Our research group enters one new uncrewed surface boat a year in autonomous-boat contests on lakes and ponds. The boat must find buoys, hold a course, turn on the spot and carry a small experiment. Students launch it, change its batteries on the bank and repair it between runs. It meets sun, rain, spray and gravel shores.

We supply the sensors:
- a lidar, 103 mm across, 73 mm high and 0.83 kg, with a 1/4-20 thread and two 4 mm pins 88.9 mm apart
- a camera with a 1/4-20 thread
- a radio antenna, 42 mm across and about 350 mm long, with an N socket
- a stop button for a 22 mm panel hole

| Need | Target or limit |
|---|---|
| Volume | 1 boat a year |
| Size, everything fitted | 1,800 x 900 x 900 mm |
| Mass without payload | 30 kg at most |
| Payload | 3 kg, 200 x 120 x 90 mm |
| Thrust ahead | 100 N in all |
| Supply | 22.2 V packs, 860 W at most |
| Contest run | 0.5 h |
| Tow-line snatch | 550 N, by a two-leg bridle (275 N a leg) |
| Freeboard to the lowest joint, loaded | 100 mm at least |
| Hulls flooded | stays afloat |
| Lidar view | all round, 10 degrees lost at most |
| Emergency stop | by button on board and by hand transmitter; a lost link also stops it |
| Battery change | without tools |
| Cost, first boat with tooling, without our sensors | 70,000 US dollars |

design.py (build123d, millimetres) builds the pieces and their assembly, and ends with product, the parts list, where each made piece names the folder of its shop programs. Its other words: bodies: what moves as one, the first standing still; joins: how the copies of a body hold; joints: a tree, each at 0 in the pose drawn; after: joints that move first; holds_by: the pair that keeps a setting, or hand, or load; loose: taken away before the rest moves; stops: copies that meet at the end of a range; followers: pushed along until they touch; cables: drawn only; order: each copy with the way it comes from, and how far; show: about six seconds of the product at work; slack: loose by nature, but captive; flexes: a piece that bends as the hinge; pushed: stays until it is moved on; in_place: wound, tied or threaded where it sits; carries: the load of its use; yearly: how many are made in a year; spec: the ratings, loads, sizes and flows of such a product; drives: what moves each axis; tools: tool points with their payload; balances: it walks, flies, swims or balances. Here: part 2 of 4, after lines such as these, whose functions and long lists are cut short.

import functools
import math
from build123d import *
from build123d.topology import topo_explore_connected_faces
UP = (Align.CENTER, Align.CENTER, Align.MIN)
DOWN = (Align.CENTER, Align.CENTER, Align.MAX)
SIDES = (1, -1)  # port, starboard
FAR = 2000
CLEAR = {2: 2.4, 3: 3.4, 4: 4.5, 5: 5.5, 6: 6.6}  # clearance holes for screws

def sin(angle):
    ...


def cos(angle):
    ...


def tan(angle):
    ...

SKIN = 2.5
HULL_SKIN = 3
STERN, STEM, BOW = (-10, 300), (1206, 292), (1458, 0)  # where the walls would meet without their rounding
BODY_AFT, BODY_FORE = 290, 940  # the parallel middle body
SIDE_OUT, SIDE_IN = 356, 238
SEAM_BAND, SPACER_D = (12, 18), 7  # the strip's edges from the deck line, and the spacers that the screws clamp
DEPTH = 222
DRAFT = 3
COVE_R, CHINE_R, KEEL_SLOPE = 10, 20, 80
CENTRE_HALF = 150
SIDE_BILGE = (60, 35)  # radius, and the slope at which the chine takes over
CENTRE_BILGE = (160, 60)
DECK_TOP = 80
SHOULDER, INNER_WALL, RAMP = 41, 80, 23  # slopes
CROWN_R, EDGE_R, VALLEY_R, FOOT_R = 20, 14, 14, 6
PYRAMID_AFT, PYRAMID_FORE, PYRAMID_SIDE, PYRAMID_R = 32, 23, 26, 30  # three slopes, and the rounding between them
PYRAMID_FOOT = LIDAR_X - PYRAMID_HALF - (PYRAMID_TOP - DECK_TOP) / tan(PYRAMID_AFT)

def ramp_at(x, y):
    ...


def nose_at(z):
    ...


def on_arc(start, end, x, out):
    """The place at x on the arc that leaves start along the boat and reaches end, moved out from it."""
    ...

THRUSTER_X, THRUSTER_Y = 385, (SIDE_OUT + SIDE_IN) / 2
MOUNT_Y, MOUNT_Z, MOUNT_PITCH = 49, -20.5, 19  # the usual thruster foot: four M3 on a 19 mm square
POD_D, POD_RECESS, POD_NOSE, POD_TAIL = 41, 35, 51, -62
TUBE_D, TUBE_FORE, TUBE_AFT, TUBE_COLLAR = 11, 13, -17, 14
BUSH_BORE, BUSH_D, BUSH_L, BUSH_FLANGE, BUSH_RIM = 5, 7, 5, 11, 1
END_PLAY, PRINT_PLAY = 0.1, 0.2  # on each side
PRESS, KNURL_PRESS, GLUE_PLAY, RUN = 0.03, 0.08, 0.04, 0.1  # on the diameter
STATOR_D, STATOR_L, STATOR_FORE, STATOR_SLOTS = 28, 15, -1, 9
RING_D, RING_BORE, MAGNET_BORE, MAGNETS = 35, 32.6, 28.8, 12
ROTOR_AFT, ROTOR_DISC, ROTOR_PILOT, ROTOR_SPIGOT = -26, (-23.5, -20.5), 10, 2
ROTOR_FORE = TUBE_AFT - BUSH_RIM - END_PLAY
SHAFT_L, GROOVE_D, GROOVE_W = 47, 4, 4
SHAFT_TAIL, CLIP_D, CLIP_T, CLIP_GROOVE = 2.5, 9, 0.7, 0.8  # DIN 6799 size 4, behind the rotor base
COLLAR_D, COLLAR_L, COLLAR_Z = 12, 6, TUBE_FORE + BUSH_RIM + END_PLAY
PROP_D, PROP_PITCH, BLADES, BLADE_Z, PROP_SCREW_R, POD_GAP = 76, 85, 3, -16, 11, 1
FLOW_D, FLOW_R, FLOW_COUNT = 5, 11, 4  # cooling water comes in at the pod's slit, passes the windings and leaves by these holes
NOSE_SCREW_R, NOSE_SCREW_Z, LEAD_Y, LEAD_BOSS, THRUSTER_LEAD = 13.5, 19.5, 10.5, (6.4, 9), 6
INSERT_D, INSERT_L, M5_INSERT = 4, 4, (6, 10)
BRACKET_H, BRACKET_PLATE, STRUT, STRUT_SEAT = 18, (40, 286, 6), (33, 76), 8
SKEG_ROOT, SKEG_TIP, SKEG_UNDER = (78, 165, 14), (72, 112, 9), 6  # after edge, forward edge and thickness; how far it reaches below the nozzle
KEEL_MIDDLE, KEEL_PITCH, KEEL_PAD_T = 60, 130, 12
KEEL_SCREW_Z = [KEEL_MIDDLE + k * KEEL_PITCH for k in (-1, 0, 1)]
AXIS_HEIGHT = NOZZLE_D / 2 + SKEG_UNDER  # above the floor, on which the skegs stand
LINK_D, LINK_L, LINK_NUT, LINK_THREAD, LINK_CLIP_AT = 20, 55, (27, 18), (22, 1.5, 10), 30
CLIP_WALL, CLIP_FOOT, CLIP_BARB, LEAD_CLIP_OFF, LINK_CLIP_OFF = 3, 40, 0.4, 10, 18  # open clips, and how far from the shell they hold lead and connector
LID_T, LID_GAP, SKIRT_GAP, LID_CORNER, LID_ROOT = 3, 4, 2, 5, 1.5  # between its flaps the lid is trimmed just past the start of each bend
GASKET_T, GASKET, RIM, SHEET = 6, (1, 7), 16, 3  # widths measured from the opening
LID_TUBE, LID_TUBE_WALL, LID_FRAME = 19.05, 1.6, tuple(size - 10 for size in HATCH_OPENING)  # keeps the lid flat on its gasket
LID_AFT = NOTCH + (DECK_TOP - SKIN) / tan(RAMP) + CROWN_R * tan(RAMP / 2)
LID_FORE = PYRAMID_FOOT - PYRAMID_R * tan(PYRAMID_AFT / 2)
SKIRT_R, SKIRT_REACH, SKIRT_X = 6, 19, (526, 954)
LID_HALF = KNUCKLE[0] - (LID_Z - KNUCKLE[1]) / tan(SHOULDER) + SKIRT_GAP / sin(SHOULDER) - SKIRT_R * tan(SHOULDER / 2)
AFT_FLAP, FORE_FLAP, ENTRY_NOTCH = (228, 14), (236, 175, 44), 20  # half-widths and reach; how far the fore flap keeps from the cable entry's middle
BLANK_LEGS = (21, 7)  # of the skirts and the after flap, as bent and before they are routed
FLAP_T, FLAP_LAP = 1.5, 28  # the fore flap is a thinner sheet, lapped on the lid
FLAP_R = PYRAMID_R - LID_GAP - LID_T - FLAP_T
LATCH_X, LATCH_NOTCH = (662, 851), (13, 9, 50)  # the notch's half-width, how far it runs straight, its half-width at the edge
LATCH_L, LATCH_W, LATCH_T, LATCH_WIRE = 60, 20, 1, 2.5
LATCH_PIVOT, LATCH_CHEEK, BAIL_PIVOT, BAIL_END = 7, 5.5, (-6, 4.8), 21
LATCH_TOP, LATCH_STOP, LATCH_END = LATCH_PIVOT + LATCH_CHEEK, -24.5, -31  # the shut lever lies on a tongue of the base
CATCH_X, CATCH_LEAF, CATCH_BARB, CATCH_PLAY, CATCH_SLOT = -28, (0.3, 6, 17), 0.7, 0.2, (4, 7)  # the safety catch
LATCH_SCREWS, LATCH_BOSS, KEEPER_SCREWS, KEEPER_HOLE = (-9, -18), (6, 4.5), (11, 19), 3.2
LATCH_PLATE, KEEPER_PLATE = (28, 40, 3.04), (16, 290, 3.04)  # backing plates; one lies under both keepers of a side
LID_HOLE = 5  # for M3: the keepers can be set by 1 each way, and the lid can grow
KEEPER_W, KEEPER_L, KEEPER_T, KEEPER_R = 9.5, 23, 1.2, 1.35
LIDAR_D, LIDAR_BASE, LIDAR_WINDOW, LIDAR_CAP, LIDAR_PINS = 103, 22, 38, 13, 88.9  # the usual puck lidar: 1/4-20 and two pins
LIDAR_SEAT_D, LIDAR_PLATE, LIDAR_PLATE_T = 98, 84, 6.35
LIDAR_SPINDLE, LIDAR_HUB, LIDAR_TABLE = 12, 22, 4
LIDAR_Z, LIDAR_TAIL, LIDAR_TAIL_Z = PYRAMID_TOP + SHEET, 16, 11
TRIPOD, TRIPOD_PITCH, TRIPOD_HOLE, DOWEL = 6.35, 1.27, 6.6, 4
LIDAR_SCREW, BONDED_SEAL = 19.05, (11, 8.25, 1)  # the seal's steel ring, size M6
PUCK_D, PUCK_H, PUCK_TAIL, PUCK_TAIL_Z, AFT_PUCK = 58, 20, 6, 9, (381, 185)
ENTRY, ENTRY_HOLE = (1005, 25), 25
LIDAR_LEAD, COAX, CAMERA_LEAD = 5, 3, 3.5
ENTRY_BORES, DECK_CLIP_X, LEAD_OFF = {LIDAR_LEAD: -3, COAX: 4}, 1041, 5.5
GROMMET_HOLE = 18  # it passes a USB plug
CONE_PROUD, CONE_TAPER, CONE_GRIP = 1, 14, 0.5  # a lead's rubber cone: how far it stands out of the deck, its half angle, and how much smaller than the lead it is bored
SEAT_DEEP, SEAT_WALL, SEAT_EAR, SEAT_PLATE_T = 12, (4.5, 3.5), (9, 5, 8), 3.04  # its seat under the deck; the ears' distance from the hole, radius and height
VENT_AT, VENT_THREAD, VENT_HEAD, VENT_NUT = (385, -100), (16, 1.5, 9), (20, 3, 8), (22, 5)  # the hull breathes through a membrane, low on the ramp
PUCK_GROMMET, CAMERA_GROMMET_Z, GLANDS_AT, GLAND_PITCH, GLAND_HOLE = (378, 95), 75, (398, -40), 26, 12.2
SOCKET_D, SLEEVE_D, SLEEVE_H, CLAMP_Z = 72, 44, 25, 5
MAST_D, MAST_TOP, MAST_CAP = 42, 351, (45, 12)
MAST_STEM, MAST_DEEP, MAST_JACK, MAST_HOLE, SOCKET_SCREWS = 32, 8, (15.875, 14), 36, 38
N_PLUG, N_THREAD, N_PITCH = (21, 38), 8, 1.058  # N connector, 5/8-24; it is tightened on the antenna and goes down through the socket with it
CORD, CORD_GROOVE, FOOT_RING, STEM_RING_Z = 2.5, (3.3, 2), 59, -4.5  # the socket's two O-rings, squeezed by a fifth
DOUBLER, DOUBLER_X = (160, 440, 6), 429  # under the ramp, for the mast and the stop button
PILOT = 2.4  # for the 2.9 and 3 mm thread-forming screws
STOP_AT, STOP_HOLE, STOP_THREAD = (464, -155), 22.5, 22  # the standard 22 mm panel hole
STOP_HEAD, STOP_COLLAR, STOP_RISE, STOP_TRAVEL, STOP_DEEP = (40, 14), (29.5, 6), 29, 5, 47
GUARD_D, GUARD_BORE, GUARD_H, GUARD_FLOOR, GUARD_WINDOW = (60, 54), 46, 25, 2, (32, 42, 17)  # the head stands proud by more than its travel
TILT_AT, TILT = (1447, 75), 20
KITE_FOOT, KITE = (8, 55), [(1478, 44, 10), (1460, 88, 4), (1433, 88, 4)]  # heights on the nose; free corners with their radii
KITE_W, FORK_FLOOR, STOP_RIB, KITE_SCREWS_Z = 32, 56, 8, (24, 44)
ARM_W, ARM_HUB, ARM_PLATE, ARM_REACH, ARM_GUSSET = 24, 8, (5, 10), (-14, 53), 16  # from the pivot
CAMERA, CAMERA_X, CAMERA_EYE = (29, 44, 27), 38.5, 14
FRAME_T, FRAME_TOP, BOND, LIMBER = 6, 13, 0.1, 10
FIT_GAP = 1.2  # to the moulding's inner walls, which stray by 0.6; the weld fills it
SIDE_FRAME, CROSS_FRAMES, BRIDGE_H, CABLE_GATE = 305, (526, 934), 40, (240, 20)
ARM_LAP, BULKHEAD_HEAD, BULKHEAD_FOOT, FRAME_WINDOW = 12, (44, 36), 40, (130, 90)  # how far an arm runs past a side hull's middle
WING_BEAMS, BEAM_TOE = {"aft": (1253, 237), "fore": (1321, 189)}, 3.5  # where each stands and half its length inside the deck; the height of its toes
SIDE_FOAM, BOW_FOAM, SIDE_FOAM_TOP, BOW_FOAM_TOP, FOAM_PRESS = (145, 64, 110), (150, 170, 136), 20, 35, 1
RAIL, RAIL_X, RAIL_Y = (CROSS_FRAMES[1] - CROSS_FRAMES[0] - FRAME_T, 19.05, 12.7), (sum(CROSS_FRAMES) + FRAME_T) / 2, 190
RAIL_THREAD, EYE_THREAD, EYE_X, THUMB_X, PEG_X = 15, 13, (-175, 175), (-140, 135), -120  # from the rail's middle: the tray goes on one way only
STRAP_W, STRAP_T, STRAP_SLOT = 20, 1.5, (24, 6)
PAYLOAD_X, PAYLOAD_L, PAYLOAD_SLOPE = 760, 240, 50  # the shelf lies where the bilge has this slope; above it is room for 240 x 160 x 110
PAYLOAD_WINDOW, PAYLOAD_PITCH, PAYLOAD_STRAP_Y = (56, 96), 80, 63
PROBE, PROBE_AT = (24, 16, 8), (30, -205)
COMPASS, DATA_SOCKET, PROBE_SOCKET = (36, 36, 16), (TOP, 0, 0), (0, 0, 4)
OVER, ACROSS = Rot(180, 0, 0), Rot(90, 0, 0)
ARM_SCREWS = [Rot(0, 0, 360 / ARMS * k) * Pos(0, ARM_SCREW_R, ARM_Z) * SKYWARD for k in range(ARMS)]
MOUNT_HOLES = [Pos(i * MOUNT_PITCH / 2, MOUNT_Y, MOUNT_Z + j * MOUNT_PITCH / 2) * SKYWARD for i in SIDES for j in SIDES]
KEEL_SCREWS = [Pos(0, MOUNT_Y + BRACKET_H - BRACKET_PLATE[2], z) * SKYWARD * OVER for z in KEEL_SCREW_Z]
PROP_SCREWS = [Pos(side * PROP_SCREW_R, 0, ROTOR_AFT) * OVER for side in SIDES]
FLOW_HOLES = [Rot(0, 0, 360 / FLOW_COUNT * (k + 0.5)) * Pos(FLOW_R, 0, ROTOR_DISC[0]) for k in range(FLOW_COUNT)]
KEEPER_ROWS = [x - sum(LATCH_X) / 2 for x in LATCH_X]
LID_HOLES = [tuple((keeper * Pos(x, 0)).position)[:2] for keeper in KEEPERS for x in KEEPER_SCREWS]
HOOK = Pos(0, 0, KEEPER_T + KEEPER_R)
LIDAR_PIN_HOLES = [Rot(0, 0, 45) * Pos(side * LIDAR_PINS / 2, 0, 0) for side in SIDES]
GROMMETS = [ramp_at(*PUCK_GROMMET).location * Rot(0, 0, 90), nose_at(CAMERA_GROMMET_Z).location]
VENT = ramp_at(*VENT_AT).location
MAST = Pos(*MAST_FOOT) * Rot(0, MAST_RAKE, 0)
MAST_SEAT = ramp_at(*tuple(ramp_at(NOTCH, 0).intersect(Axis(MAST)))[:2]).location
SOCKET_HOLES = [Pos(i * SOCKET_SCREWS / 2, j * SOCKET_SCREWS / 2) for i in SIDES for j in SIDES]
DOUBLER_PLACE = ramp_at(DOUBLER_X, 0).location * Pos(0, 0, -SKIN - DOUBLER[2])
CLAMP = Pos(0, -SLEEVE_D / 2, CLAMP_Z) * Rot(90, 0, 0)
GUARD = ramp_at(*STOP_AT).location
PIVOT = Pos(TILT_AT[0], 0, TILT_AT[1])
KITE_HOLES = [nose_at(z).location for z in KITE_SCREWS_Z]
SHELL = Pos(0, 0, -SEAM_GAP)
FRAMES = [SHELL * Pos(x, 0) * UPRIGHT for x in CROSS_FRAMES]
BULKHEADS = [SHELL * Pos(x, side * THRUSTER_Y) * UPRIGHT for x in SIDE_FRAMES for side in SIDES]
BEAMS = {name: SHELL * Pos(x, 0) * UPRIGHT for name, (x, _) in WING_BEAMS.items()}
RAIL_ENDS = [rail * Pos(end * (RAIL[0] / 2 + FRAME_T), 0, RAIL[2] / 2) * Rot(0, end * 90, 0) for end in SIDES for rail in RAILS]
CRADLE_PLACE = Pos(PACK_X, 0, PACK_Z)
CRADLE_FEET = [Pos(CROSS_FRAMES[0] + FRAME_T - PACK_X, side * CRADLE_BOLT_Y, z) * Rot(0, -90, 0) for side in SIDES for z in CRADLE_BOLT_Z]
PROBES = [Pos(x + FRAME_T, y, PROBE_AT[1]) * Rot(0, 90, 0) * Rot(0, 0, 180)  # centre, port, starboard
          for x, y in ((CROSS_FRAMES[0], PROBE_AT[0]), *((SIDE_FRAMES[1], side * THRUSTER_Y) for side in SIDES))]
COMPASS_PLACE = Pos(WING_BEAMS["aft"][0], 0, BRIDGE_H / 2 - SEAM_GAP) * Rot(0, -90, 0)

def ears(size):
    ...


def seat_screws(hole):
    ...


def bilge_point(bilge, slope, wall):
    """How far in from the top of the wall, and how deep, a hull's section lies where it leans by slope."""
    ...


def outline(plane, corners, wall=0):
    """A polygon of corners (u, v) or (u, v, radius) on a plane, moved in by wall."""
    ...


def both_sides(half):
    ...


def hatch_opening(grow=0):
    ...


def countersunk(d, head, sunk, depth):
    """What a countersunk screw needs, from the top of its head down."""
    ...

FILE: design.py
def propeller():
    """Right-handed: it drives ahead when it turns positively about z."""
    with BuildPart() as blade:
        for radius, chord, thick in ((POD_D / 2 - 4, 18, 2.6), (PROP_D / 2 - 10, 27, 2), (PROP_D / 2 + 1, 31, 1.4)):
            angle = math.degrees(math.atan(PROP_PITCH / (2 * math.pi * radius)))
            with BuildSketch(Plane((radius, 0, BLADE_Z), x_dir=(0, cos(angle), sin(angle)), z_dir=(1, 0, 0))):
                SlotArc(Edge.make_three_point_arc((-chord / 2, 0), (0, chord / 25), (chord / 2, 0)), thick)
        loft()
        Cylinder(PROP_D / 2, FAR, mode=Mode.INTERSECT)
    with BuildPart() as prop:
        with Locations((0, 0, ROTOR_AFT)):
            Cylinder(POD_D / 2, -ROTOR_AFT - POD_GAP, align=UP)
        with PolarLocations(0, BLADES):
            add(blade.part)
        bore, pilot, floor = RING_D / 2 + PRINT_PLAY, ROTOR_PILOT / 2 + PRINT_PLAY / 2, ROTOR_DISC[0]
        revolve(outline(Plane.XZ, [(0, 0), (bore + POD_GAP + 0.5, 0), (bore, -POD_GAP - 0.5), (bore, floor), (pilot + 0.4, floor), (pilot, floor - 0.4), (pilot, ROTOR_AFT), (0, ROTOR_AFT)]),
                Axis.Z, mode=Mode.SUBTRACT)
        with Locations(*PROP_SCREWS):
            Cylinder(CLEAR[3] / 2, 8, mode=Mode.SUBTRACT)
        with Locations(*FLOW_HOLES):
            Cylinder(FLOW_D / 2, 8, mode=Mode.SUBTRACT)
    return prop.part


def make_starboard_propeller():
    return propeller()


def make_port_propeller():
    with BuildPart() as prop:
        add(propeller())
        mirror(about=Plane.XZ, mode=Mode.REPLACE)
    return prop.part


def rotor_base_profile():
    """Radius and z, from the after end forward."""
    spigot, top = (RING_BORE - BOND) / 2, ROTOR_DISC[1] + ROTOR_SPIGOT
    return [(ROTOR_PILOT / 2 - 0.4, ROTOR_AFT), (ROTOR_PILOT / 2, ROTOR_AFT + 0.4), (ROTOR_PILOT / 2, ROTOR_DISC[0]), (RING_D / 2 - 0.4, ROTOR_DISC[0]),
            (RING_D / 2, ROTOR_DISC[0] + 0.4), (RING_D / 2, ROTOR_DISC[1]), (spigot, ROTOR_DISC[1]), (spigot, top - 0.4), (spigot - 0.4, top),
            (BUSH_FLANGE / 2 + 0.4, top), (BUSH_FLANGE / 2, ROTOR_FORE)]


def make_rotor_base():
    with BuildPart() as base:
        revolve(outline(Plane.XZ, [(BUSH_BORE / 2, ROTOR_AFT), *rotor_base_profile(), (BUSH_BORE / 2 + 0.3, ROTOR_FORE), (BUSH_BORE / 2, ROTOR_FORE - 0.3)]), Axis.Z)
        with Locations(*PROP_SCREWS):
            Cylinder(3 / 2, FAR, mode=Mode.SUBTRACT)
        with Locations(*FLOW_HOLES):
            Cylinder(FLOW_D / 2, FAR, mode=Mode.SUBTRACT)
    return base.part


def shaft_profile():
    """A groove for the clip that takes the thrust astern, a seat for the rotor base, the journal, and a groove for the collar's set screw."""
    seat, journal, groove, end = (BUSH_BORE + PRESS) / 2, (BUSH_BORE - RUN) / 2, COLLAR_Z + COLLAR_L / 2, ROTOR_AFT + SHAFT_L
    tail, clip = ROTOR_AFT - SHAFT_TAIL, ROTOR_AFT - CLIP_GROOVE
    return [(seat - 0.4, tail), (seat, tail + 0.4), (seat, clip), (GROOVE_D / 2, clip), (GROOVE_D / 2, ROTOR_AFT), (seat, ROTOR_AFT),
            (seat, ROTOR_FORE), (journal, ROTOR_FORE), (journal, groove - GROOVE_W / 2), (GROOVE_D / 2, groove - GROOVE_W / 2),
            (GROOVE_D / 2, groove + GROOVE_W / 2), (journal, groove + GROOVE_W / 2), (journal, end - 0.4), (journal - 0.4, end)]


def make_shaft():
    with BuildPart() as shaft:
        revolve(outline(Plane.XZ, [(0, ROTOR_AFT - SHAFT_TAIL), *shaft_profile(), (0, ROTOR_AFT + SHAFT_L)]), Axis.Z)
    return shaft.part


def make_collar():
    with BuildPart() as collar:
        Cylinder(COLLAR_D / 2, COLLAR_L, align=UP)
        Cylinder(BUSH_BORE / 2, FAR, mode=Mode.SUBTRACT)
        chamfer(collar.edges().filter_by(GeomType.CIRCLE), 0.3)
        with Locations(Pos(0, 0, COLLAR_L / 2) * Rot(0, 90, 0)):
            Cylinder(3 / 2, COLLAR_D, align=UP, mode=Mode.SUBTRACT)
    return collar.part


def make_thruster_bracket():
    """The thruster's strut, and ahead of it a skeg that takes the ground first."""
    top = MOUNT_Y + BRACKET_H
    with BuildPart() as bracket:
        with BuildSketch(Plane.XZ.offset(-top)):
            with Locations((0, KEEL_MIDDLE)):
                SlotOverall(BRACKET_PLATE[1], BRACKET_PLATE[0], rotation=90)
        extrude(amount=BRACKET_PLATE[2])
        fillet(bracket.faces().sort_by(Axis.Y)[0].edges(), 3)
        for y, (aft, fore, thick) in ((top - BRACKET_PLATE[2], SKEG_ROOT), (-AXIS_HEIGHT, SKEG_TIP)):
            with BuildSketch(Plane.XZ.offset(-y)):
                with Locations((0, (aft + fore) / 2)):
                    SlotOverall(fore - aft, thick, rotation=90)
        loft()
        fillet(bracket.faces().sort_by(Axis.Y)[0].edges(), 2)
        fillet(bracket.faces().filter_by(Plane.XZ).sort_by(Axis.Y)[1].inner_wires()[0].edges(), 5)
        with BuildSketch(Plane.XZ.offset(-top)):
            with Locations((0, MOUNT_Z)):
                Ellipse(STRUT[1] / 2, STRUT[0] / 2, rotation=90)
        extrude(amount=BRACKET_H)
        with Locations(*MOUNT_HOLES):
            Cylinder(CLEAR[3] / 2, BRACKET_H, align=UP, mode=Mode.SUBTRACT)
            with Locations((0, 0, STRUT_SEAT)):
                Cylinder(3.1, BRACKET_H, align=UP, mode=Mode.SUBTRACT)
        with Locations(ARM_SCREWS[0]):  # the top arm screw comes out through the strut
            Cylinder(3.6, 2 * BRACKET_H, align=UP, mode=Mode.SUBTRACT)
        add([place * countersunk(CLEAR[5], 11.2, 1, BRACKET_PLATE[2]) for place in KEEL_SCREWS], mode=Mode.SUBTRACT)
    return bracket.part


def make_keel_pad():
    """Welded all round under the keel, below two bulkheads. The bracket's screws end in it, and the skin has no hole for them."""
    with BuildPart() as pad:
        with BuildSketch():
            SlotOverall(BRACKET_PLATE[1], BRACKET_PLATE[0])
            with GridLocations(KEEL_PITCH, 0, len(KEEL_SCREW_Z), 1):
                Circle(M5_INSERT[0] / 2, mode=Mode.SUBTRACT)
        extrude(amount=KEEL_PAD_T)
    return pad.part


def open_clip(d, off):
    """Two horns on a foot that is welded to the shell. What it holds is pushed in between them, and pulled out again."""
    throat = d / 2 - CLIP_BARB
    lip = off + math.sqrt(d ** 2 / 4 - throat ** 2)
    with BuildPart() as clip:
        with BuildSketch():
            Rectangle(CLIP_FOOT, CLIP_WALL, align=(Align.CENTER, Align.MIN))
            Rectangle(d / 2 + 2 * CLIP_WALL, off, align=(Align.CENTER, Align.MIN))
            with Locations((0, off)):
                Circle(d / 2 + CLIP_WALL)
                Circle(d / 2, mode=Mode.SUBTRACT)
            add(outline(Plane.XY, both_sides([(throat, off), (throat, lip + 0.5), (throat + 0.7, lip + 2), (d, lip + 2), (d, lip + d)])), mode=Mode.SUBTRACT)
        extrude(amount=FRAME_T)
    return clip.part


def make_lead_clip():
    return open_clip(THRUSTER_LEAD, LEAD_CLIP_OFF)


def make_connector_clip():
    return open_clip(LINK_D, LINK_CLIP_OFF)


def connector_tail(way):
    """A connector's back shell and the dome nut that grips its lead."""
    return [(LINK_D / 2, way * (LINK_L - 10)), (LINK_D / 2 - 2.5, way * (LINK_L - 10)), (LINK_D / 2 - 2.5, way * LINK_L, 3), (0, way * LINK_L)]


def make_lead_plug():
    """On the thruster's lead, with the coupling nut."""
    nut, half = LINK_NUT[0] / 2, LINK_NUT[1] / 2
    with BuildPart() as plug:
        revolve(outline(Plane.XZ, [(0, 0), (LINK_THREAD[0] / 2, 0), (LINK_THREAD[0] / 2, -half), (nut, -half, 1), (nut, half, 1), (LINK_D / 2, half), *connector_tail(1)]), Axis.Z)
    return plug.part


def make_lead_socket():
    """On the short lead that stays in the deck's gland."""
    d, _, length = LINK_THREAD
    with BuildPart() as socket:
        revolve(outline(Plane.XZ, [(0, 0), (d / 2 - 0.8, 0), (d / 2, -0.8), (d / 2, -length), (d / 2 + 2, -length), (d / 2 + 2, -length - 4), (LINK_D / 2, -length - 4), *connector_tail(-1)]), Axis.Z)
    return socket.part


def make_stator():
    with BuildPart() as stator:
        with Locations((0, 0, STATOR_FORE - STATOR_L / 2)):
            Cylinder(STATOR_D / 2, STATOR_L - 5)
            with PolarLocations(STATOR_D / 2, STATOR_SLOTS, 90 + 180 / STATOR_SLOTS):
                Box(3, 1.5, STATOR_L, mode=Mode.SUBTRACT)
            Cylinder(TUBE_D / 2 + 2, STATOR_L)
            with PolarLocations((STATOR_D + TUBE_D) / 4, STATOR_SLOTS, 90):  # windings
                Box(6, 4.5, STATOR_L)
            Cylinder(TUBE_D / 2, STATOR_L, mode=Mode.SUBTRACT)
        with Locations((0, LEAD_Y, STATOR_FORE - 3)):  # the lead's potted boss keys it in the stator base
            Cylinder(LEAD_BOSS[0] / 2, LEAD_BOSS[1] + 3, align=UP)
    return stator.part


def make_magnet_ring():
    with BuildPart() as ring:
        with BuildSketch(Plane.XY.offset(STATOR_FORE)):
            Circle(RING_D / 2)
            Circle(MAGNET_BORE / 2, mode=Mode.SUBTRACT)
            with PolarLocations(RING_BORE / 2 - 2, MAGNETS):
                Rectangle(4, 1.5, mode=Mode.SUBTRACT)
        extrude(amount=-STATOR_L)
        with BuildSketch(Plane.XY.offset(STATOR_FORE)):
            Circle(RING_D / 2)
            Circle(RING_BORE / 2, mode=Mode.SUBTRACT)
        extrude(amount=ROTOR_DISC[1] - STATOR_FORE)
        chamfer(ring.faces().sort_by(Axis.Z)[0].inner_wires()[0].edges(), 0.3)
    return ring.part


def make_bush():
    with BuildPart() as bush:
        revolve(outline(Plane.XZ, [(BUSH_BORE / 2, BUSH_RIM - BUSH_L), (BUSH_D / 2 - 0.3, BUSH_RIM - BUSH_L), (BUSH_D / 2, BUSH_RIM - BUSH_L + 0.5), (BUSH_D / 2, 0),
                                   (BUSH_FLANGE / 2, 0), (BUSH_FLANGE / 2, BUSH_RIM), (BUSH_BORE / 2 + 0.3, BUSH_RIM), (BUSH_BORE / 2, BUSH_RIM - 0.3)]), Axis.Z)
    return bush.part


# ======================================================== Hatch

def lid_corners():
    """The routed edge, seen from above, with the skirts notched for the latches."""
    half, straight, mouth = LATCH_NOTCH
    aft, edge, skirt = LID_AFT - LID_ROOT, LID_HALF + LID_ROOT, LID_HALF + SKIRT_REACH
    notch = lambda x: [(x - mouth, skirt), (x - half, edge + straight), (x - half, edge), (x + half, edge), (x + half, edge + straight), (x + mouth, skirt)]
    side = [(LID_AFT - AFT_FLAP[1], AFT_FLAP[0]), (aft, AFT_FLAP[0]), (aft, LID_HALF - 4 * LID_ROOT), (SKIRT_X[0], skirt), *notch(LATCH_X[0]), *notch(LATCH_X[1]),
            (SKIRT_X[1], skirt), (LID_FORE, LID_HALF - 4 * LID_ROOT)]
    return [(x, -y, LID_CORNER) for x, y in side] + [(x, y, LID_CORNER) for x, y in reversed(side)]


def lid_plan():
    """The flat middle of the lid's blank, with stock along its forward edge."""
    with BuildSketch() as plan:
        with Locations((LID_AFT, 0)):
            Rectangle(LID_FORE + LID_T - LID_AFT, 2 * LID_HALF, align=(Align.MIN, Align.CENTER))
    return plan.face()


def lid_flaps():
    """Each edge that is turned down: the place of its middle with y outward, its length, the angle, the inside radius, and its leg."""
    box, (skirt, aft) = lid_plan().bounding_box(), BLANK_LEGS
    return [(Pos(box.center().X, side * LID_HALF) * Rot(0, 0, 90 - side * 90), box.size.X, -SHOULDER, SKIRT_R, skirt) for side in SIDES] + [
        (Pos(LID_AFT, 0) * Rot(0, 0, 90), box.size.Y, -RAMP, CROWN_R + LID_GAP, aft)]


def flap(thick, angle, radius, corners):
    """A bend about x and the leg beyond it, whose corners are (along, down the leg)."""
    hinge = Axis((0, 0, thick + radius if angle > 0 else -radius), (math.copysign(1, angle), 0, 0))
    ends = sorted((corners[0][0], corners[-1][0]))
    with BuildPart() as bent:
        revolve(outline(Plane.XZ, [(ends[0], 0), (ends[1], 0), (ends[1], thick), (ends[0], thick)]), hinge, abs(angle))
        extrude(outline(Plane.XY, corners).rotate(hinge, abs(angle)), thick, dir=(0, -sin(angle), cos(angle)))
    return bent.part


def make_hatch():
    """Polycarbonate, bent hot and then routed all round."""
    with BuildPart() as lid:
        extrude(lid_plan(), LID_T, dir=(0, 0, 1))
        add([place * flap(LID_T, angle, radius, [(length / 2, 0), (length / 2, leg), (-length / 2, leg), (-length / 2, 0)]) for place, length, angle, radius, leg in lid_flaps()])
        extrude(outline(Plane.XY, lid_corners()), DECK_TOP, both=True, mode=Mode.INTERSECT)
        with Locations(*LID_HOLES):
            Cylinder(LID_HOLE / 2, LID_T, align=UP, mode=Mode.SUBTRACT)
    return lid.part


def fore_leg():
    """It runs up the pyramid, and is notched round the cable entry."""
    root, tip, leg = FORE_FLAP
    floor = (ENTRY[0] - PYRAMID_FOOT) / cos(PYRAMID_AFT) - PYRAMID_R * tan(PYRAMID_AFT / 2) - ENTRY_NOTCH
    port, starboard = -ENTRY[1] - ENTRY_NOTCH, -ENTRY[1] + ENTRY_NOTCH
    return [(-root, 0), (-root, LID_CORNER, LID_CORNER), (-tip, leg, LID_CORNER), (port, leg, LID_CORNER), (port, floor, ENTRY_NOTCH - 2),
            (starboard, floor, ENTRY_NOTCH - 2), (starboard, leg, LID_CORNER), (tip, leg, LID_CORNER), (root, LID_CORNER, LID_CORNER), (root, 0)]


def flap_lap():
    return outline(Plane.XY, both_sides([(FORE_FLAP[0], -FLAP_LAP, LID_CORNER), (FORE_FLAP[0], 0)]))


def make_lid_flap():
    """Built with y forward from the lid's edge."""
    with BuildPart() as sheet:
        extrude(flap_lap(), FLAP_T, dir=(0, 0, 1))
        add(flap(FLAP_T, PYRAMID_AFT, FLAP_R, fore_leg()))
    return sheet.part


def lid_bar(length):
    """A mitred side of the lid's frame, with y outward and a vent for welding."""
    with BuildPart() as bar:
        extrude(outline(Plane.XY, both_sides([(length / 2, LID_TUBE / 2), (length / 2 - LID_TUBE, -LID_TUBE / 2)])), LID_TUBE / 2, both=True)
        Box(FAR, LID_TUBE - 2 * LID_TUBE_WALL, LID_TUBE - 2 * LID_TUBE_WALL, mode=Mode.SUBTRACT)
        Cylinder(3 / 2, LID_TUBE, align=DOWN, mode=Mode.SUBTRACT)
    return bar.part


def make_lid_side_bar():
    return lid_bar(LID_FRAME[0])


def make_lid_end_bar():
    return lid_bar(LID_FRAME[1])


def backing_plate(size, screws, rows, hole):
    """In the frame of the latch or the keepers that it carries."""
    with BuildPart() as plate:
        with BuildSketch():
            with Locations((sum(screws) / 2, 0)):
                RectangleRounded(*size[:2], 4)
            with Locations(*((x, y) for x in screws for y in rows)):
                Circle(hole / 2, mode=Mode.SUBTRACT)
        extrude(amount=size[2])
    return plate.part


def make_latch_plate():
    return backing_plate(LATCH_PLATE, LATCH_SCREWS, [0], CLEAR[3])


def make_keeper_plate():
    """Spreads the pull of two keepers along the lid's side. Tapped M3."""
    return backing_plate(KEEPER_PLATE, KEEPER_SCREWS, KEEPER_ROWS, 3)


def make_hatch_gasket():
    with BuildPart() as gasket:
        with BuildSketch():
            add(hatch_opening(GASKET[1]))
            add(hatch_opening(GASKET[0]), mode=Mode.SUBTRACT)
        extrude(amount=GASKET_T)
    return gasket.part


def make_hatch_rim():
    with BuildPart() as rim:
        with BuildSketch():
            add(hatch_opening(RIM))
            add(hatch_opening(), mode=Mode.SUBTRACT)
        extrude(amount=SHEET)
    return rim.part


def make_keeper():
    with BuildPart() as keeper:
        with BuildSketch(Plane.XZ):
            Rectangle(KEEPER_L, KEEPER_T, align=(Align.MIN, Align.MIN))
            with Locations((0, HOOK.position.Z)):
                Circle(KEEPER_R + KEEPER_T)
                with Locations(Rot(0, 0, SHOULDER + 15)):
                    Rectangle(3.5, KEEPER_R + KEEPER_T, align=(Align.MIN, Align.MIN))
                    Rectangle(4, KEEPER_R, align=(Align.MIN, Align.MIN), mode=Mode.SUBTRACT)
                Circle(KEEPER_R, mode=Mode.SUBTRACT)
                Polygon((0, -KEEPER_R), (5, -KEEPER_R), (4 * cos(SHOULDER + 15), 4 * sin(SHOULDER + 15)), (0, 0), align=None, mode=Mode.SUBTRACT)
        extrude(amount=KEEPER_W / 2, both=True)
        with Locations(*((x, 0) for x in KEEPER_SCREWS)):
            Cylinder(KEEPER_HOLE / 2, 4 * KEEPER_T, mode=Mode.SUBTRACT)
    return keeper.part

LEVER_W = LATCH_W - 2 * LATCH_WIRE - 2


def make_latch_base():
    wide, ear = LEVER_W - 2 * LATCH_T - 0.3, LATCH_CHEEK - LATCH_T - 0.3
    with BuildPart() as base:
        with Locations((ear, 0)):
            Box(ear - LATCH_END, wide, LATCH_T, align=(Align.MAX, Align.CENTER, Align.MIN))
        fillet(base.edges().filter_by(Axis.Z).group_by(Axis.X)[0], 2)
        with BuildSketch(Plane.XZ):  # two ears carry the pivot
            Rectangle(2 * ear, LATCH_PIVOT, align=(Align.CENTER, Align.MIN))
            with Locations((0, LATCH_PIVOT)):
                Circle(ear)
        extrude(amount=wide / 2, both=True)
        with Locations((0, 0, LATCH_T)):
            Box(3 * ear, wide - 2 * LATCH_T, LATCH_L, align=UP, mode=Mode.SUBTRACT)
        with Locations((LATCH_STOP, 0)):  # the shut lever lies on this tongue
            Box(LATCH_T, wide - 2 * LATCH_T, LATCH_TOP - LATCH_T, align=UP)
        with Locations(*((x, 0) for x in LATCH_SCREWS)):  # tapped bosses, for screws from inside the deck
            Cylinder(LATCH_BOSS[0] / 2, LATCH_BOSS[1], align=UP)
            Cylinder(3 / 2, LATCH_BOSS[1], align=UP, mode=Mode.SUBTRACT)
        with Locations(Pos(0, 0, LATCH_PIVOT) * ACROSS):
            Cylinder(1.25, LEVER_W + 1.4)
            with Locations(*((0, 0, side * (LEVER_W / 2 + 0.4)) for side in SIDES)):
                Cylinder(2, 0.6)
    return base.part


def make_latch_catch():
    """A spring leaf that stands through the lever; its barb holds the lever shut until a finger draws it back."""
    thick, wide, high = CATCH_LEAF
    rear, under, barb = CATCH_X - thick, LATCH_TOP + CATCH_PLAY, CATCH_X + CATCH_PLAY + CATCH_BARB
    with BuildPart() as catch:
        extrude(outline(Plane.XZ, [(LATCH_END, LATCH_T), (CATCH_X, LATCH_T), (CATCH_X, under), (barb, under), (barb, under + thick), (CATCH_X, high), (rear, high),
                                   (rear, LATCH_T + thick), (LATCH_END, LATCH_T + thick)]), wide / 2, both=True)
    return catch.part


def make_latch_lever():
    top, tail = LATCH_TOP, BAIL_END + LATCH_WIRE / 2 - LATCH_L
    with BuildPart() as lever:
        with BuildSketch(Plane.XZ):
            for centre, radius in (((0, LATCH_PIVOT), LATCH_CHEEK), (BAIL_PIVOT, LATCH_WIRE / 2 + LATCH_T), ((0.72 * tail, top - LATCH_T), LATCH_T)):
                with Locations(centre):
                    Circle(radius)
            make_hull()
        extrude(amount=LEVER_W / 2, both=True)
        with Locations((0, 0, top - LATCH_T)):
            Box(2 * LATCH_L, LEVER_W - 2 * LATCH_T, LATCH_L, align=DOWN, mode=Mode.SUBTRACT)
            Box(LATCH_L, LEVER_W - 2 * LATCH_T, LATCH_L, align=(Align.MIN, Align.CENTER, Align.CENTER), mode=Mode.SUBTRACT)
        extrude(outline(Plane.XZ, [(0.7 * tail, top - LATCH_T), (0.85 * tail, top - LATCH_T), (tail, top + LATCH_T), (tail, top + 2 * LATCH_T), (0.85 * tail, top), (0.7 * tail, top)]),
                LEVER_W / 2, both=True)
        with Locations((CATCH_X + CATCH_PLAY, 0, top)):
            Box(*CATCH_SLOT, 4 * LATCH_T, align=(Align.MAX, Align.CENTER, Align.CENTER), mode=Mode.SUBTRACT)
        for (x, z), d in (((0, LATCH_PIVOT), 2.5), (BAIL_PIVOT, LATCH_WIRE)):
            with Locations(Pos(x, 0, z) * ACROSS):
                Cylinder(d / 2 + 0.05, LATCH_W, mode=Mode.SUBTRACT)
    return lever.part


def make_latch_bail():
    (x, z), y = BAIL_PIVOT, (LATCH_W - LATCH_WIRE) / 2
    back, inner = x - LATCH_WIRE / 2 - 0.2, LEVER_W / 2 - LATCH_T
    with BuildPart() as bail:
        with BuildLine():
            path = FilletPolyline((back, -y, z), (BAIL_END, -y, z), (BAIL_END, y, z), (back, y, z), radius=1.3 * LATCH_WIRE)
        with BuildSketch(Plane((back, -y, z), x_dir=(0, 1, 0), z_dir=(1, 0, 0))):
            Circle(LATCH_WIRE / 2)
        sweep(path=path)
        with Locations(*(Pos(x, side * (inner + y) / 2, z) * ACROSS for side in SIDES)):  # the ends turn in, through the lever's cheeks
            Cylinder(LATCH_WIRE / 2 - 0.02, y - inner)
    return bail.part


# ======================================================== Lidar and satellite antennas

def lidar_holes(pin):
    return [(Pos(), TRIPOD_HOLE)] + [(place, pin) for place in LIDAR_PIN_HOLES]


def make_lidar_plate():
    with BuildPart() as plate:
        with BuildSketch():
            RectangleRounded(LIDAR_PLATE, LIDAR_PLATE, 10)
            for place, d in lidar_holes(DOWEL - PRESS):
                with Locations(place):
                    Circle(d / 2, mode=Mode.SUBTRACT)
        extrude(amount=LIDAR_PLATE_T)
    return plate.part


def make_lidar_seat():
    with BuildPart() as seat:
        with BuildSketch():
            Circle(LIDAR_SEAT_D / 2)
            for place, d in lidar_holes(CLEAR[4]):
                with Locations(place):
                    Circle(d / 2, mode=Mode.SUBTRACT)
        extrude(amount=SHEET)
    return seat.part


def make_lidar_base():
    with BuildPart() as base:
        Cylinder(LIDAR_D / 2, LIDAR_BASE, align=UP)
        fillet(base.edges().group_by(Axis.Z)[0], 2)
        Cylinder(LIDAR_SPINDLE / 2, LIDAR_BASE + LIDAR_WINDOW - 6, align=UP)
        with Locations(Pos(1 - LIDAR_D / 2, 0, LIDAR_TAIL_Z) * Rot(0, -90, 0)):
            Cone(5, LIDAR_LEAD / 2 + 0.5, LIDAR_TAIL + 1, align=UP)
        Cylinder(TRIPOD / 2, 7, align=UP, mode=Mode.SUBTRACT)
        with Locations(*LIDAR_PIN_HOLES):
            Cylinder(DOWEL / 2 + 0.05, 5.5, align=UP, mode=Mode.SUBTRACT)
    return base.part


def make_lidar_window():
    with BuildPart() as window:
        with BuildSketch(Plane.XY.offset(LIDAR_BASE)):
            Circle(LIDAR_D / 2 - 0.5)
            Circle(LIDAR_D / 2 - 3, mode=Mode.SUBTRACT)
        extrude(amount=LIDAR_WINDOW)
    return window.part


def make_lidar_cap():
    with BuildPart() as cap:
        with Locations((0, 0, LIDAR_BASE + LIDAR_WINDOW)):
            Cylinder(LIDAR_D / 2, LIDAR_CAP, align=UP)
        fillet(cap.edges().group_by(Axis.Z)[-1], 2.5)
    return cap.part


def make_lidar_rotor():
    """The motor's turntable and its hub on the spindle."""
    with BuildPart() as rotor:
        with Locations((0, 0, LIDAR_BASE + 0.2)):
            Cylinder(LIDAR_D / 2 - 6, LIDAR_TABLE - 0.2, align=UP)
            Cylinder(LIDAR_HUB / 2, LIDAR_WINDOW - 6.2, align=UP)
        Cylinder(LIDAR_SPINDLE / 2 + 0.05, FAR, mode=Mode.SUBTRACT)
    return rotor.part


def make_lidar_optics():
    """The block on the turntable, with its sending and its receiving lens."""
    high = LIDAR_WINDOW - LIDAR_TABLE - 0.2
    with BuildPart() as optics:
        with Locations((0, 0, LIDAR_BASE + LIDAR_TABLE + high / 2)):
            Cylinder(LIDAR_D / 2 - 6, high)
            with Locations((LIDAR_D / 2 - 20, 0)):
                Box(LIDAR_D, LIDAR_D, high, align=(Align.MIN, Align.CENTER, Align.CENTER), mode=Mode.SUBTRACT)
                with Locations(*(Pos(0, side * 13) * Rot(0, 90, 0) for side in SIDES)):
                    Cylinder(12, 6, align=UP)
        Cylinder(LIDAR_HUB / 2, LIDAR_BASE + LIDAR_WINDOW - 5.8, align=UP, mode=Mode.SUBTRACT)
    return optics.part


def make_seal_lip():
    """The rubber inside the bonded seal's ring, as tightened."""
    return make_ring(BONDED_SEAL[1], 6.7, BONDED_SEAL[2])


def make_puck():
    with BuildPart() as puck:
        revolve(outline(Plane.XZ, [(0, 0), (PUCK_D / 2, 0, 2), (PUCK_D / 2, PUCK_H - 3, 8), (PUCK_D / 5, PUCK_H, 30), (0, PUCK_H)]), Axis.Z)
        with Locations(Pos(PUCK_D / 2 - 3, 0, PUCK_TAIL_Z) * Rot(0, 90, 0)):
            Cylinder(COAX / 2 + 1, PUCK_TAIL + 3, align=UP)
    return puck.part


def entry_bore(d):
    """Where a lead passes the deck's outer face in the cable entry, with z up the lead, which stands upright there."""
    return Pos(5, ENTRY_BORES[d], 0) * Rot(0, PYRAMID_AFT, 0)


def cone_seal(hole, bores):
    """A rubber cone, slit from its bores outward so that it goes round leads that keep their plugs. Its plate drives it 3.5 into its seat, which shuts the slits; they are not drawn"""
    length = CONE_PROUD + SKIN + SEAT_DEEP
    with BuildPart() as cone:
        revolve(outline(Plane.XZ, [(0, CONE_PROUD), (hole / 2, CONE_PROUD, 0.8), (hole / 2 + length * tan(CONE_TAPER), CONE_PROUD - length), (0, CONE_PROUD - length)]), Axis.Z)
        with Locations((0, 0, CONE_PROUD - length)):  # a collar lines the hole in the plate
            Cylinder(hole / 2, SEAT_PLATE_T, align=DOWN)
        for place, d in bores:
            with Locations(place):
                Cylinder((d - CONE_GRIP) / 2, 3 * length, mode=Mode.SUBTRACT)
    return cone.part


def make_cable_entry():
    return cone_seal(ENTRY_HOLE, [(entry_bore(d), d) for d in ENTRY_BORES])


def make_grommet():
    return cone_seal(GROMMET_HOLE, [(Pos(), COAX)])


def seat_outline(hole):
    with BuildSketch() as foot:
        Circle(hole / 2 + SEAT_DEEP * tan(CONE_TAPER) + SEAT_WALL[1])
        SlotCenterToCenter(hole + 2 * SEAT_EAR[0], 2 * SEAT_EAR[1])
    return foot.sketch


def cone_seat(hole):
    """Bonded under the deck; the cone's squeeze closes within it and its plate. Its origin is the face that the plate is screwed to."""
    mouth = hole / 2 + SEAT_DEEP * tan(CONE_TAPER)
    with BuildPart() as seat:
        extrude(seat_outline(hole), SEAT_EAR[2], dir=(0, 0, 1))
        Cylinder(hole / 2 + SEAT_WALL[0], SEAT_DEEP, align=UP)
        Cone(mouth, hole / 2, SEAT_DEEP, align=UP, mode=Mode.SUBTRACT)
        with Locations(*seat_screws(hole)):
            Cylinder(PILOT / 2, SEAT_EAR[2], align=UP, mode=Mode.SUBTRACT)
    return seat.part


def cone_plate(hole):
    with BuildPart() as plate:
        extrude(seat_outline(hole), SEAT_PLATE_T, dir=(0, 0, 1))
        Cylinder(hole / 2, SEAT_PLATE_T, align=UP, mode=Mode.SUBTRACT)
        with Locations(*seat_screws(hole)):
            Cylinder(CLEAR[3] / 2, SEAT_PLATE_T, align=UP, mode=Mode.SUBTRACT)
    return plate.part


def make_entry_seat():
    return cone_seat(ENTRY_HOLE)


def make_entry_plate():
    return cone_plate(ENTRY_HOLE)


def make_grommet_seat():
    return cone_seat(GROMMET_HOLE)


def make_grommet_plate():
    return cone_plate(GROMMET_HOLE)


def make_vent():
    """Its membrane lies under the cap."""
    (d, _, length), (af, hexagon, high) = VENT_THREAD, VENT_HEAD
    with BuildPart() as vent:
        revolve(outline(Plane.XZ, [(0, hexagon), (d / 2 - 3, hexagon), (d / 2 - 3, -length), (d / 2 - 0.7, -length), (d / 2, 0.7 - length), (d / 2, 0),
                                   (af / 2 - 0.5, 0), (af / 2 - 0.5, high, 2.5), (0, high)]), Axis.Z)
        add(make_hexagon(af, hexagon, d))
    return vent.part


def make_deck_clip():
    with BuildPart() as clip:
        Box(19, 19, 1.5, align=UP)
        with BuildSketch(Plane.YZ):
            Rectangle(4, LEAD_OFF, align=(Align.CENTER, Align.MIN))
            with Locations((0, LEAD_OFF)):
                Circle(LIDAR_LEAD / 2 + 1.5)
                Circle(LIDAR_LEAD / 2, mode=Mode.SUBTRACT)
                Rectangle(LIDAR_LEAD - 2, LIDAR_LEAD, align=(Align.CENTER, Align.MIN), mode=Mode.SUBTRACT)
        extrude(amount=5, both=True)
    return clip.part


# ======================================================== Radio antenna and stop button

def make_antenna_socket():
    seat, (wide, deep) = MAST.inverse() * MAST_SEAT, CORD_GROOVE
    with BuildPart() as socket:
        Cylinder(SOCKET_D / 2, SOCKET_D, align=DOWN)
        fillet(socket.edges().group_by(Axis.Z)[-1], 1)
        split(bisect_by=Plane(seat))
        Cylinder(SLEEVE_D / 2, SLEEVE_H, align=UP)
        bore, floor, way = MAST_STEM / 2 + PRINT_PLAY, -MAST_DEEP - 1, N_PLUG[0] / 2 + 1.5
        revolve(outline(Plane.XZ, [(0, SLEEVE_H), (bore + 0.8, SLEEVE_H), (bore, SLEEVE_H - 0.8), (bore, floor), (way, floor), (way, -SOCKET_D), (0, -SOCKET_D)]), Axis.Z, mode=Mode.SUBTRACT)
        with Locations((0, 0, STEM_RING_Z)):
            Cylinder(MAST_STEM / 2 + deep, wide, mode=Mode.SUBTRACT)
        with BuildSketch(Plane(seat)):  # the foot's ring runs outside the screws
            Circle((FOOT_RING + CORD + wide) / 2)
            Circle((FOOT_RING + CORD - wide) / 2, mode=Mode.SUBTRACT)
        extrude(amount=deep, mode=Mode.SUBTRACT)
        with Locations(*(seat * hole for hole in SOCKET_HOLES)):
            Cylinder(PILOT / 2, 9, align=UP, mode=Mode.SUBTRACT)
        with Locations(CLAMP):
            Cylinder(INSERT_D / 2, 2 * INSERT_L, mode=Mode.SUBTRACT)
            Cylinder(CLEAR[3] / 2, SLEEVE_D / 2, align=DOWN, mode=Mode.SUBTRACT)
    return socket.part


def on_doubler(place):
    return tuple((DOUBLER_PLACE.inverse() * place).position)[:2]


def make_ramp_doubler():
    """Bonded under the ramp; the mast's screws go through it, and the nuts of button, glands and vent and the seat of the puck's lead clear it."""
    with BuildPart() as doubler:
        with BuildSketch():
            RectangleRounded(*DOUBLER[:2], 12)
            for place, d in [(MAST_SEAT, MAST_HOLE), (GUARD, STOP_COLLAR[0] + 12), (VENT, VENT_NUT[0] + 14)] + [(MAST_SEAT * hole, CLEAR[3]) for hole in SOCKET_HOLES]:
                with Locations(on_doubler(place)):
                    Circle(d / 2, mode=Mode.SUBTRACT)
            with Locations(on_doubler(ramp_at(*GLANDS_AT).location)):
                SlotCenterToCenter(GLAND_PITCH, GLAND_NUT[0] + 12, rotation=90, mode=Mode.SUBTRACT)
            with Locations(on_doubler(GROMMETS[0])):
                SlotOverall(GROMMET_HOLE + 32, GROMMET_HOLE + 16, rotation=90, mode=Mode.SUBTRACT)
        extrude(amount=DOUBLER[2])
    return doubler.part


def make_antenna():
    cap, plug, end = MAST_TOP - MAST_CAP[1], MAST_JACK[0] / 2, -MAST_DEEP - MAST_JACK[1]
    with BuildPart() as antenna:
        revolve(outline(Plane.XZ, [(0, end), (plug, end), (plug, -MAST_DEEP), (MAST_STEM / 2 - 0.8, -MAST_DEEP), (MAST_STEM / 2, 1.5 - MAST_DEEP), (MAST_STEM / 2, SLEEVE_H), (MAST_D / 2, SLEEVE_H),
                                   (MAST_D / 2, cap), (MAST_CAP[0] / 2, cap), (MAST_CAP[0] / 2, MAST_TOP, 4), (0, MAST_TOP)]), Axis.Z)
    return antenna.part


def make_antenna_plug():
    """Its origin is the face that the antenna's jack is screwed down on."""
    (across, length), nut = N_PLUG, 2 * N_THREAD
    with BuildPart() as plug:
        revolve(outline(Plane.XZ, [(0, 0), (MAST_JACK[0] / 2, 0), (MAST_JACK[0] / 2, N_THREAD), (across / 2, N_THREAD, 1), (across / 2, N_THREAD - nut, 1),
                                   (7, N_THREAD - nut), (7, -18), (4, -20), (4, N_THREAD - length), (0, N_THREAD - length)]), Axis.Z)
    return plug.part


def make_stop_guard():
    bottom, top, sill = GUARD_WINDOW
    with BuildPart() as guard:
        revolve(outline(Plane.XZ, [(STOP_HOLE / 2, 0), (GUARD_D[0] / 2, 0), (GUARD_D[1] / 2, GUARD_H, 1.5), (GUARD_BORE / 2, GUARD_H, 1.5), (GUARD_BORE / 2, GUARD_FLOOR), (STOP_HOLE / 2, GUARD_FLOOR)]), Axis.Z)
        extrude(outline(Plane.XZ, both_sides([(bottom / 2, sill, 3), (top / 2, GUARD_H + 1)])), GUARD_D[0], both=True, mode=Mode.SUBTRACT)
        with Locations(Pos(0, 0, GUARD_FLOOR + 2) * Rot(0, -90, 0)):  # drains down the ramp
            Cylinder(1.8, GUARD_D[0], align=UP, mode=Mode.SUBTRACT)
    return guard.part


STOP_STEM, STOP_NECK, STOP_BLOCK = 18, 13, (10, 38)


def make_stop_body():
    with BuildPart() as body:
        Cylinder(STOP_COLLAR[0] / 2, STOP_COLLAR[1], align=UP)
        fillet(body.edges().group_by(Axis.Z)[-1], 1.2)
        Cylinder(STOP_THREAD / 2, STOP_NECK, align=DOWN)
        with Locations((0, 0, STOP_COLLAR[1])):
            Cylinder(STOP_STEM / 2 + 0.15, STOP_TRAVEL + 3, align=DOWN, mode=Mode.SUBTRACT)
    return body.part


def make_stop_head():
    with BuildPart() as head:
        with Locations((0, 0, STOP_RISE)):
            Cylinder(STOP_HEAD[0] / 2, STOP_HEAD[1], align=DOWN)
            fillet(head.edges().group_by(Axis.Z)[-1], 4)
            fillet(head.edges().group_by(Axis.Z)[0], 1.5)
            Cylinder(STOP_STEM / 2, STOP_RISE - STOP_COLLAR[1] + 3, align=DOWN)
    return head.part


def make_stop_nut():
    with BuildPart() as nut:
        with BuildSketch(Plane.XY.offset(-GUARD_FLOOR - SKIN)):
            Circle(STOP_COLLAR[0] / 2)
            with PolarLocations(STOP_COLLAR[0] / 2, 12):
                Circle(1.5, mode=Mode.SUBTRACT)
            Circle(STOP_THREAD / 2, mode=Mode.SUBTRACT)
        extrude(amount=-6)
    return nut.part


def make_stop_contacts():
    with BuildPart() as contacts:
        with BuildSketch(Plane.XY.offset(-STOP_NECK)):
            RectangleRounded(STOP_COLLAR[0], STOP_COLLAR[0], 2)
        extrude(amount=-6)
        with Locations((0, 0, -STOP_DEEP)):
            Box(*STOP_BLOCK, STOP_DEEP - STOP_NECK - 6, align=UP)
            with GridLocations(0, STOP_BLOCK[1] - 10, 1, 2):  # terminal screws
                Cylinder(3, 2, align=UP, mode=Mode.SUBTRACT)
    return contacts.part


GLAND_THREAD, GLAND_BORE, GLAND_AF, GLAND_HEX, GLAND_H, GLAND_TAIL, GLAND_NUT = 12, 7, 15, 5, 21, 8, (18, 5)


def make_gland():
    with BuildPart() as gland:
        revolve(outline(Plane.XZ, [(GLAND_BORE / 2, -GLAND_TAIL), (GLAND_THREAD / 2 - 0.7, -GLAND_TAIL), (GLAND_THREAD / 2, 0.7 - GLAND_TAIL), (GLAND_THREAD / 2, 0),
                                   (GLAND_AF / 2 - 0.3, 0), (GLAND_AF / 2 - 0.3, GLAND_H, 3), (GLAND_BORE / 2, GLAND_H)]), Axis.Z)
        for bottom, top in ((1, GLAND_HEX), (GLAND_HEX + 1, GLAND_H - 7)):  # the body's hexagon, and the dome nut's
            with BuildSketch(Plane.XY.offset(bottom)):
                RegularPolygon(GLAND_AF / 2, 6, major_radius=False)
                Circle(GLAND_BORE / 2, mode=Mode.SUBTRACT)
            extrude(amount=top - bottom)
    return gland.part


# ======================================================== Camera mount, built about its pivot

def make_camera_bracket():
    on_nose = [(nose_at(z).origin.X, z) for z in KITE_FOOT]
    kite = [(x - TILT_AT[0], z - TILT_AT[1], *radius) for x, z, *radius in (on_nose[0], *KITE, on_nose[1])]
    with BuildPart() as bracket:
        extrude(outline(Plane.XZ, kite), KITE_W / 2, both=True)
        with Locations(*((0, side * (ARM_W + STOP_RIB) / 4, FORK_FLOOR - TILT_AT[1]) for side in SIDES)):  # the cheeks stand free, to clamp the arm
            Box(FAR, (ARM_W - STOP_RIB) / 2, FAR, align=UP, mode=Mode.SUBTRACT)
        with Locations(*(Rot(0, side * TILT, 0) * Pos(0, 0, ARM_PLATE[0]) for side in SIDES)):  # the rib between them stops it
            Box(FAR, STOP_RIB, FAR, align=UP, mode=Mode.SUBTRACT)
        with Locations((0, 0, -ARM_HUB - 0.5)):
            Box(2 * ARM_HUB + 1, STOP_RIB, FAR, align=UP, mode=Mode.SUBTRACT)
        with Locations(ACROSS):
            Cylinder(CLEAR[4] / 2, KITE_W, mode=Mode.SUBTRACT)
        with Locations(*(PIVOT.inverse() * hole for hole in KITE_HOLES)):
            Cylinder(PILOT / 2, 12, align=UP, mode=Mode.SUBTRACT)
    return bracket.part


def make_camera_arm():
    with BuildPart() as arm:
        with BuildSketch(Plane.XY.offset(ARM_PLATE[0])):
            with Locations((sum(ARM_REACH) / 2, 0)):
                RectangleRounded(ARM_REACH[1] - ARM_REACH[0], ARM_W, 3)
            with Locations((CAMERA_X, 0)):
                Circle(TRIPOD_HOLE / 2, mode=Mode.SUBTRACT)
        extrude(amount=ARM_PLATE[1] - ARM_PLATE[0])
        with BuildSketch(Plane.XZ):
            Circle(ARM_HUB)
            Rectangle(2 * ARM_HUB - 6, ARM_PLATE[1], align=(Align.CENTER, Align.MIN))
        extrude(amount=ARM_W / 2, both=True)
        for side in SIDES:  # gussets beside the bracket's rib
            extrude(outline(Plane.XZ.offset(side * ARM_W / 2), [(0, 2 - ARM_HUB), (ARM_GUSSET, ARM_PLATE[0]), (0, ARM_PLATE[0])]), (ARM_W - STOP_RIB) / 2 - 1, dir=(0, side, 0))
        with Locations(ACROSS):
            Cylinder(4.3 / 2, KITE_W, mode=Mode.SUBTRACT)
    return arm.part


def make_camera():
    with BuildPart() as camera:
        with BuildSketch():
            RectangleRounded(*CAMERA[:2], 8)
        extrude(amount=CAMERA[2])
        fillet(camera.edges().group_by(Axis.Z)[-1], 3)
        Cylinder(TRIPOD / 2, 7, align=UP, mode=Mode.SUBTRACT)  # 1/4-20 tripod thread
        with Locations(Pos(CAMERA[0] / 2, 0, CAMERA_EYE) * Rot(0, 90, 0)):
            Cone(5, 9, 2.5, align=DOWN, mode=Mode.SUBTRACT)
    return camera.part


def make_tripod_screw():
    with BuildPart() as screw:
        Cylinder(TRIPOD / 2, 9.5, align=DOWN)
        Cylinder(5, 3, align=UP)
        extrude(outline(Plane.YZ, both_sides([(4, 3), (9, 9, 4), (7, 14, 3)])), 2, both=True)
    return screw.part


# ======================================================== Frames, foam, batteries and tray

def hull_section(half, bilge, top):
    """The room in a hull's parallel body, less the fitting gap, from `top` below the flange down. x runs across the hull."""
    wall = HULL_SKIN + FIT_GAP
    keel = math.degrees(math.asin((CHINE_R * sin(KEEL_SLOPE) - wall) / (CHINE_R - wall)))
    at = lambda slope: (half - bilge_point(bilge, slope, wall)[0], -bilge_point(bilge, slope, wall)[1])
    corner = (half - top * tan(DRAFT) - wall / cos(DRAFT), -top)
    with BuildSketch() as section:
        with BuildLine():
            Line(corner, at(DRAFT))
            ThreePointArc(at(DRAFT), at((DRAFT + bilge[1]) / 2), at(bilge[1]))
            ThreePointArc(at(bilge[1]), at((bilge[1] + keel) / 2), at(keel))
            mirror(about=Plane.YZ)
            for x, y in (corner, at(keel)):
                Line((x, y), (-x, y))
        make_face()
    return section.face()


def holes_in(frame, holes):
    """Holes (place in the boat, diameter) as (x, y, diameter) on a frame."""
    return [(*tuple((frame.inverse() * place).position)[:2], d) for place, d in holes]


FRAME_HOLES = holes_in(FRAMES[0], [(place, CLEAR[6]) for place in RAIL_ENDS[:2]] + [(CRADLE_PLACE * foot, CLEAR[5]) for foot in CRADLE_FEET]
                       + [(PROBES[0] * ear, PILOT) for ear in ears(PROBE)])
BULKHEAD_HOLES = holes_in(BULKHEADS[2], [(PROBES[1] * ear, PILOT) for ear in ears(PROBE)])
BEAM_HOLES = holes_in(BEAMS["aft"], [(COMPASS_PLACE * ear, PILOT) for ear in ears(COMPASS)])


def make_side_bulkhead():
    """Stands on its foot in one side hull, between two limber holes. Its head laps on a cross frame's arm, which takes up the hulls' spacing."""
    half, floor = (SIDE_OUT - SIDE_IN) / 2, HULL_SKIN - DEPTH
    shoulder = half - FRAME_TOP * tan(DRAFT) - (HULL_SKIN + FIT_GAP) / cos(DRAFT)
    with BuildPart() as bulkhead:
        with BuildSketch():
            add(hull_section(half, SIDE_BILGE, FRAME_TOP))
            add(outline(Plane.XY, both_sides([(shoulder, -FRAME_TOP), (BULKHEAD_HEAD[0] / 2, BULKHEAD_HEAD[1], 6)])))
            with Locations((0, floor)):
                Rectangle(BULKHEAD_FOOT + LIMBER, LIMBER, align=(Align.CENTER, Align.MIN))
                with GridLocations(BULKHEAD_FOOT + 2 * LIMBER, 0, 2, 1):
                    Circle(LIMBER, mode=Mode.SUBTRACT)
            with Locations((0, -SIDE_FOAM_TOP - SIDE_FOAM[2] / 2)):  # a foam block is pressed through, once all is welded
                Rectangle(SIDE_FOAM[1] - FOAM_PRESS, SIDE_FOAM[2] - FOAM_PRESS, mode=Mode.SUBTRACT)
            for x, y, d in BULKHEAD_HOLES:
                with Locations((x, y)):
                    Circle(d / 2, mode=Mode.SUBTRACT)
        extrude(amount=FRAME_T)
    return bulkhead.part


def make_cross_frame():
    """Hangs in the centre hull, seated on the roofs of the two tunnels; its arms end over the side hulls."""
    arm, (gate, dip) = THRUSTER_Y + ARM_LAP, CABLE_GATE
    with BuildPart() as frame:
        with BuildSketch() as sketch:
            add(hull_section(CENTRE_HALF, CENTRE_BILGE, -FRAME_TOP))
            add(outline(Plane.XY, both_sides([(arm, 0), (arm, BRIDGE_H, 10), (gate / 2 + dip, BRIDGE_H, 10), (gate / 2, BRIDGE_H - dip, 10)])))
            fillet([corner for corner in sketch.vertices() if abs(corner.Y) < 0.01 and abs(corner.X) < THRUSTER_Y], COVE_R + HULL_SKIN + FIT_GAP)
            with Locations((0, -BOW_FOAM_TOP - BOW_FOAM[2] / 2)):  # a window, and two slots for the bow foam's strap
                RectangleRounded(*FRAME_WINDOW, 12, mode=Mode.SUBTRACT)
                with GridLocations(0, BOW_FOAM[2] + STRAP_SLOT[1], 1, 2):
                    RectangleRounded(*STRAP_SLOT, 1.5, mode=Mode.SUBTRACT)
            for x, y, d in FRAME_HOLES + [(0, HULL_SKIN - DEPTH, 2 * LIMBER)]:
                with Locations((x, y)):
                    Circle(d / 2, mode=Mode.SUBTRACT)
        extrude(amount=FRAME_T)
    return frame.part


PAYLOAD_INSET, PAYLOAD_DEPTH = bilge_point(CENTRE_BILGE, PAYLOAD_SLOPE, HULL_SKIN)
PAYLOAD = SHELL * Pos(PAYLOAD_X, 0, -PAYLOAD_DEPTH)


def make_payload_shelf():
    """Lies on its two long edges in the centre hull and is welded along them; bilge water passes under it. It is loaded with the tray lifted out."""
    with BuildPart() as shelf:
        with BuildSketch():
            RectangleRounded(PAYLOAD_L, 2 * (CENTRE_HALF - PAYLOAD_INSET), 6)
            with GridLocations(PAYLOAD_PITCH, 0, 3, 1):
                RectangleRounded(*PAYLOAD_WINDOW, 12, mode=Mode.SUBTRACT)
            with GridLocations(PAYLOAD_PITCH, 2 * PAYLOAD_STRAP_Y + STRAP_SLOT[1], 2, 2):
                RectangleRounded(*STRAP_SLOT, 1.5, mode=Mode.SUBTRACT)
        extrude(amount=FRAME_T)
    return shelf.part


def wing_beam(name, holes=()):
    """Welded across the bow, it holds the flat wings of the shell up against the seam's seal. Its toes run out under the deck's flange."""
    station, half = WING_BEAMS[name]
    toe = on_arc((BODY_FORE, SIDE_OUT), BOW, station + FRAME_T, SEAM_BAND[0] - 2)[1]
    with BuildPart() as beam:
        with BuildSketch():
            add(outline(Plane.XY, both_sides([(toe, 0), (toe, BEAM_TOE), (half, BEAM_TOE, 3), (half + BEAM_TOE - BRIDGE_H, BRIDGE_H, 10)])))
            for x, y, d in holes:
                with Locations((x, y)):
                    Circle(d / 2, mode=Mode.SUBTRACT)
        extrude(amount=FRAME_T)
    return beam.part


def make_aft_wing_beam():
    return wing_beam("aft", BEAM_HOLES)


def make_fore_wing_beam():
    return wing_beam("fore")


def foam_block(size):
    """Buoyancy high in the hull."""
    with BuildPart() as block:
        Box(*size, align=DOWN)
    return block.part


def make_side_foam():
    return foam_block(SIDE_FOAM)


def make_bow_foam():
    return foam_block(BOW_FOAM)


def make_rail():
    """Screwed between the cross frames; it carries the tray and the lifting eyes."""
    with BuildPart() as rail:
        Box(*RAIL, align=UP)
        for places, d in ((EYE_X, 6), (THUMB_X, 4), ([PEG_X], DOWEL - PRESS)):
            with Locations(*((x, 0) for x in places)):
                Cylinder(d / 2, FAR, mode=Mode.SUBTRACT)
        with Locations(*(Pos(end * RAIL[0] / 2, 0, RAIL[2] / 2) * Rot(0, end * 90, 0) for end in SIDES)):
            Cylinder(6 / 2, RAIL_THREAD, align=DOWN, mode=Mode.SUBTRACT)
    return rail.part
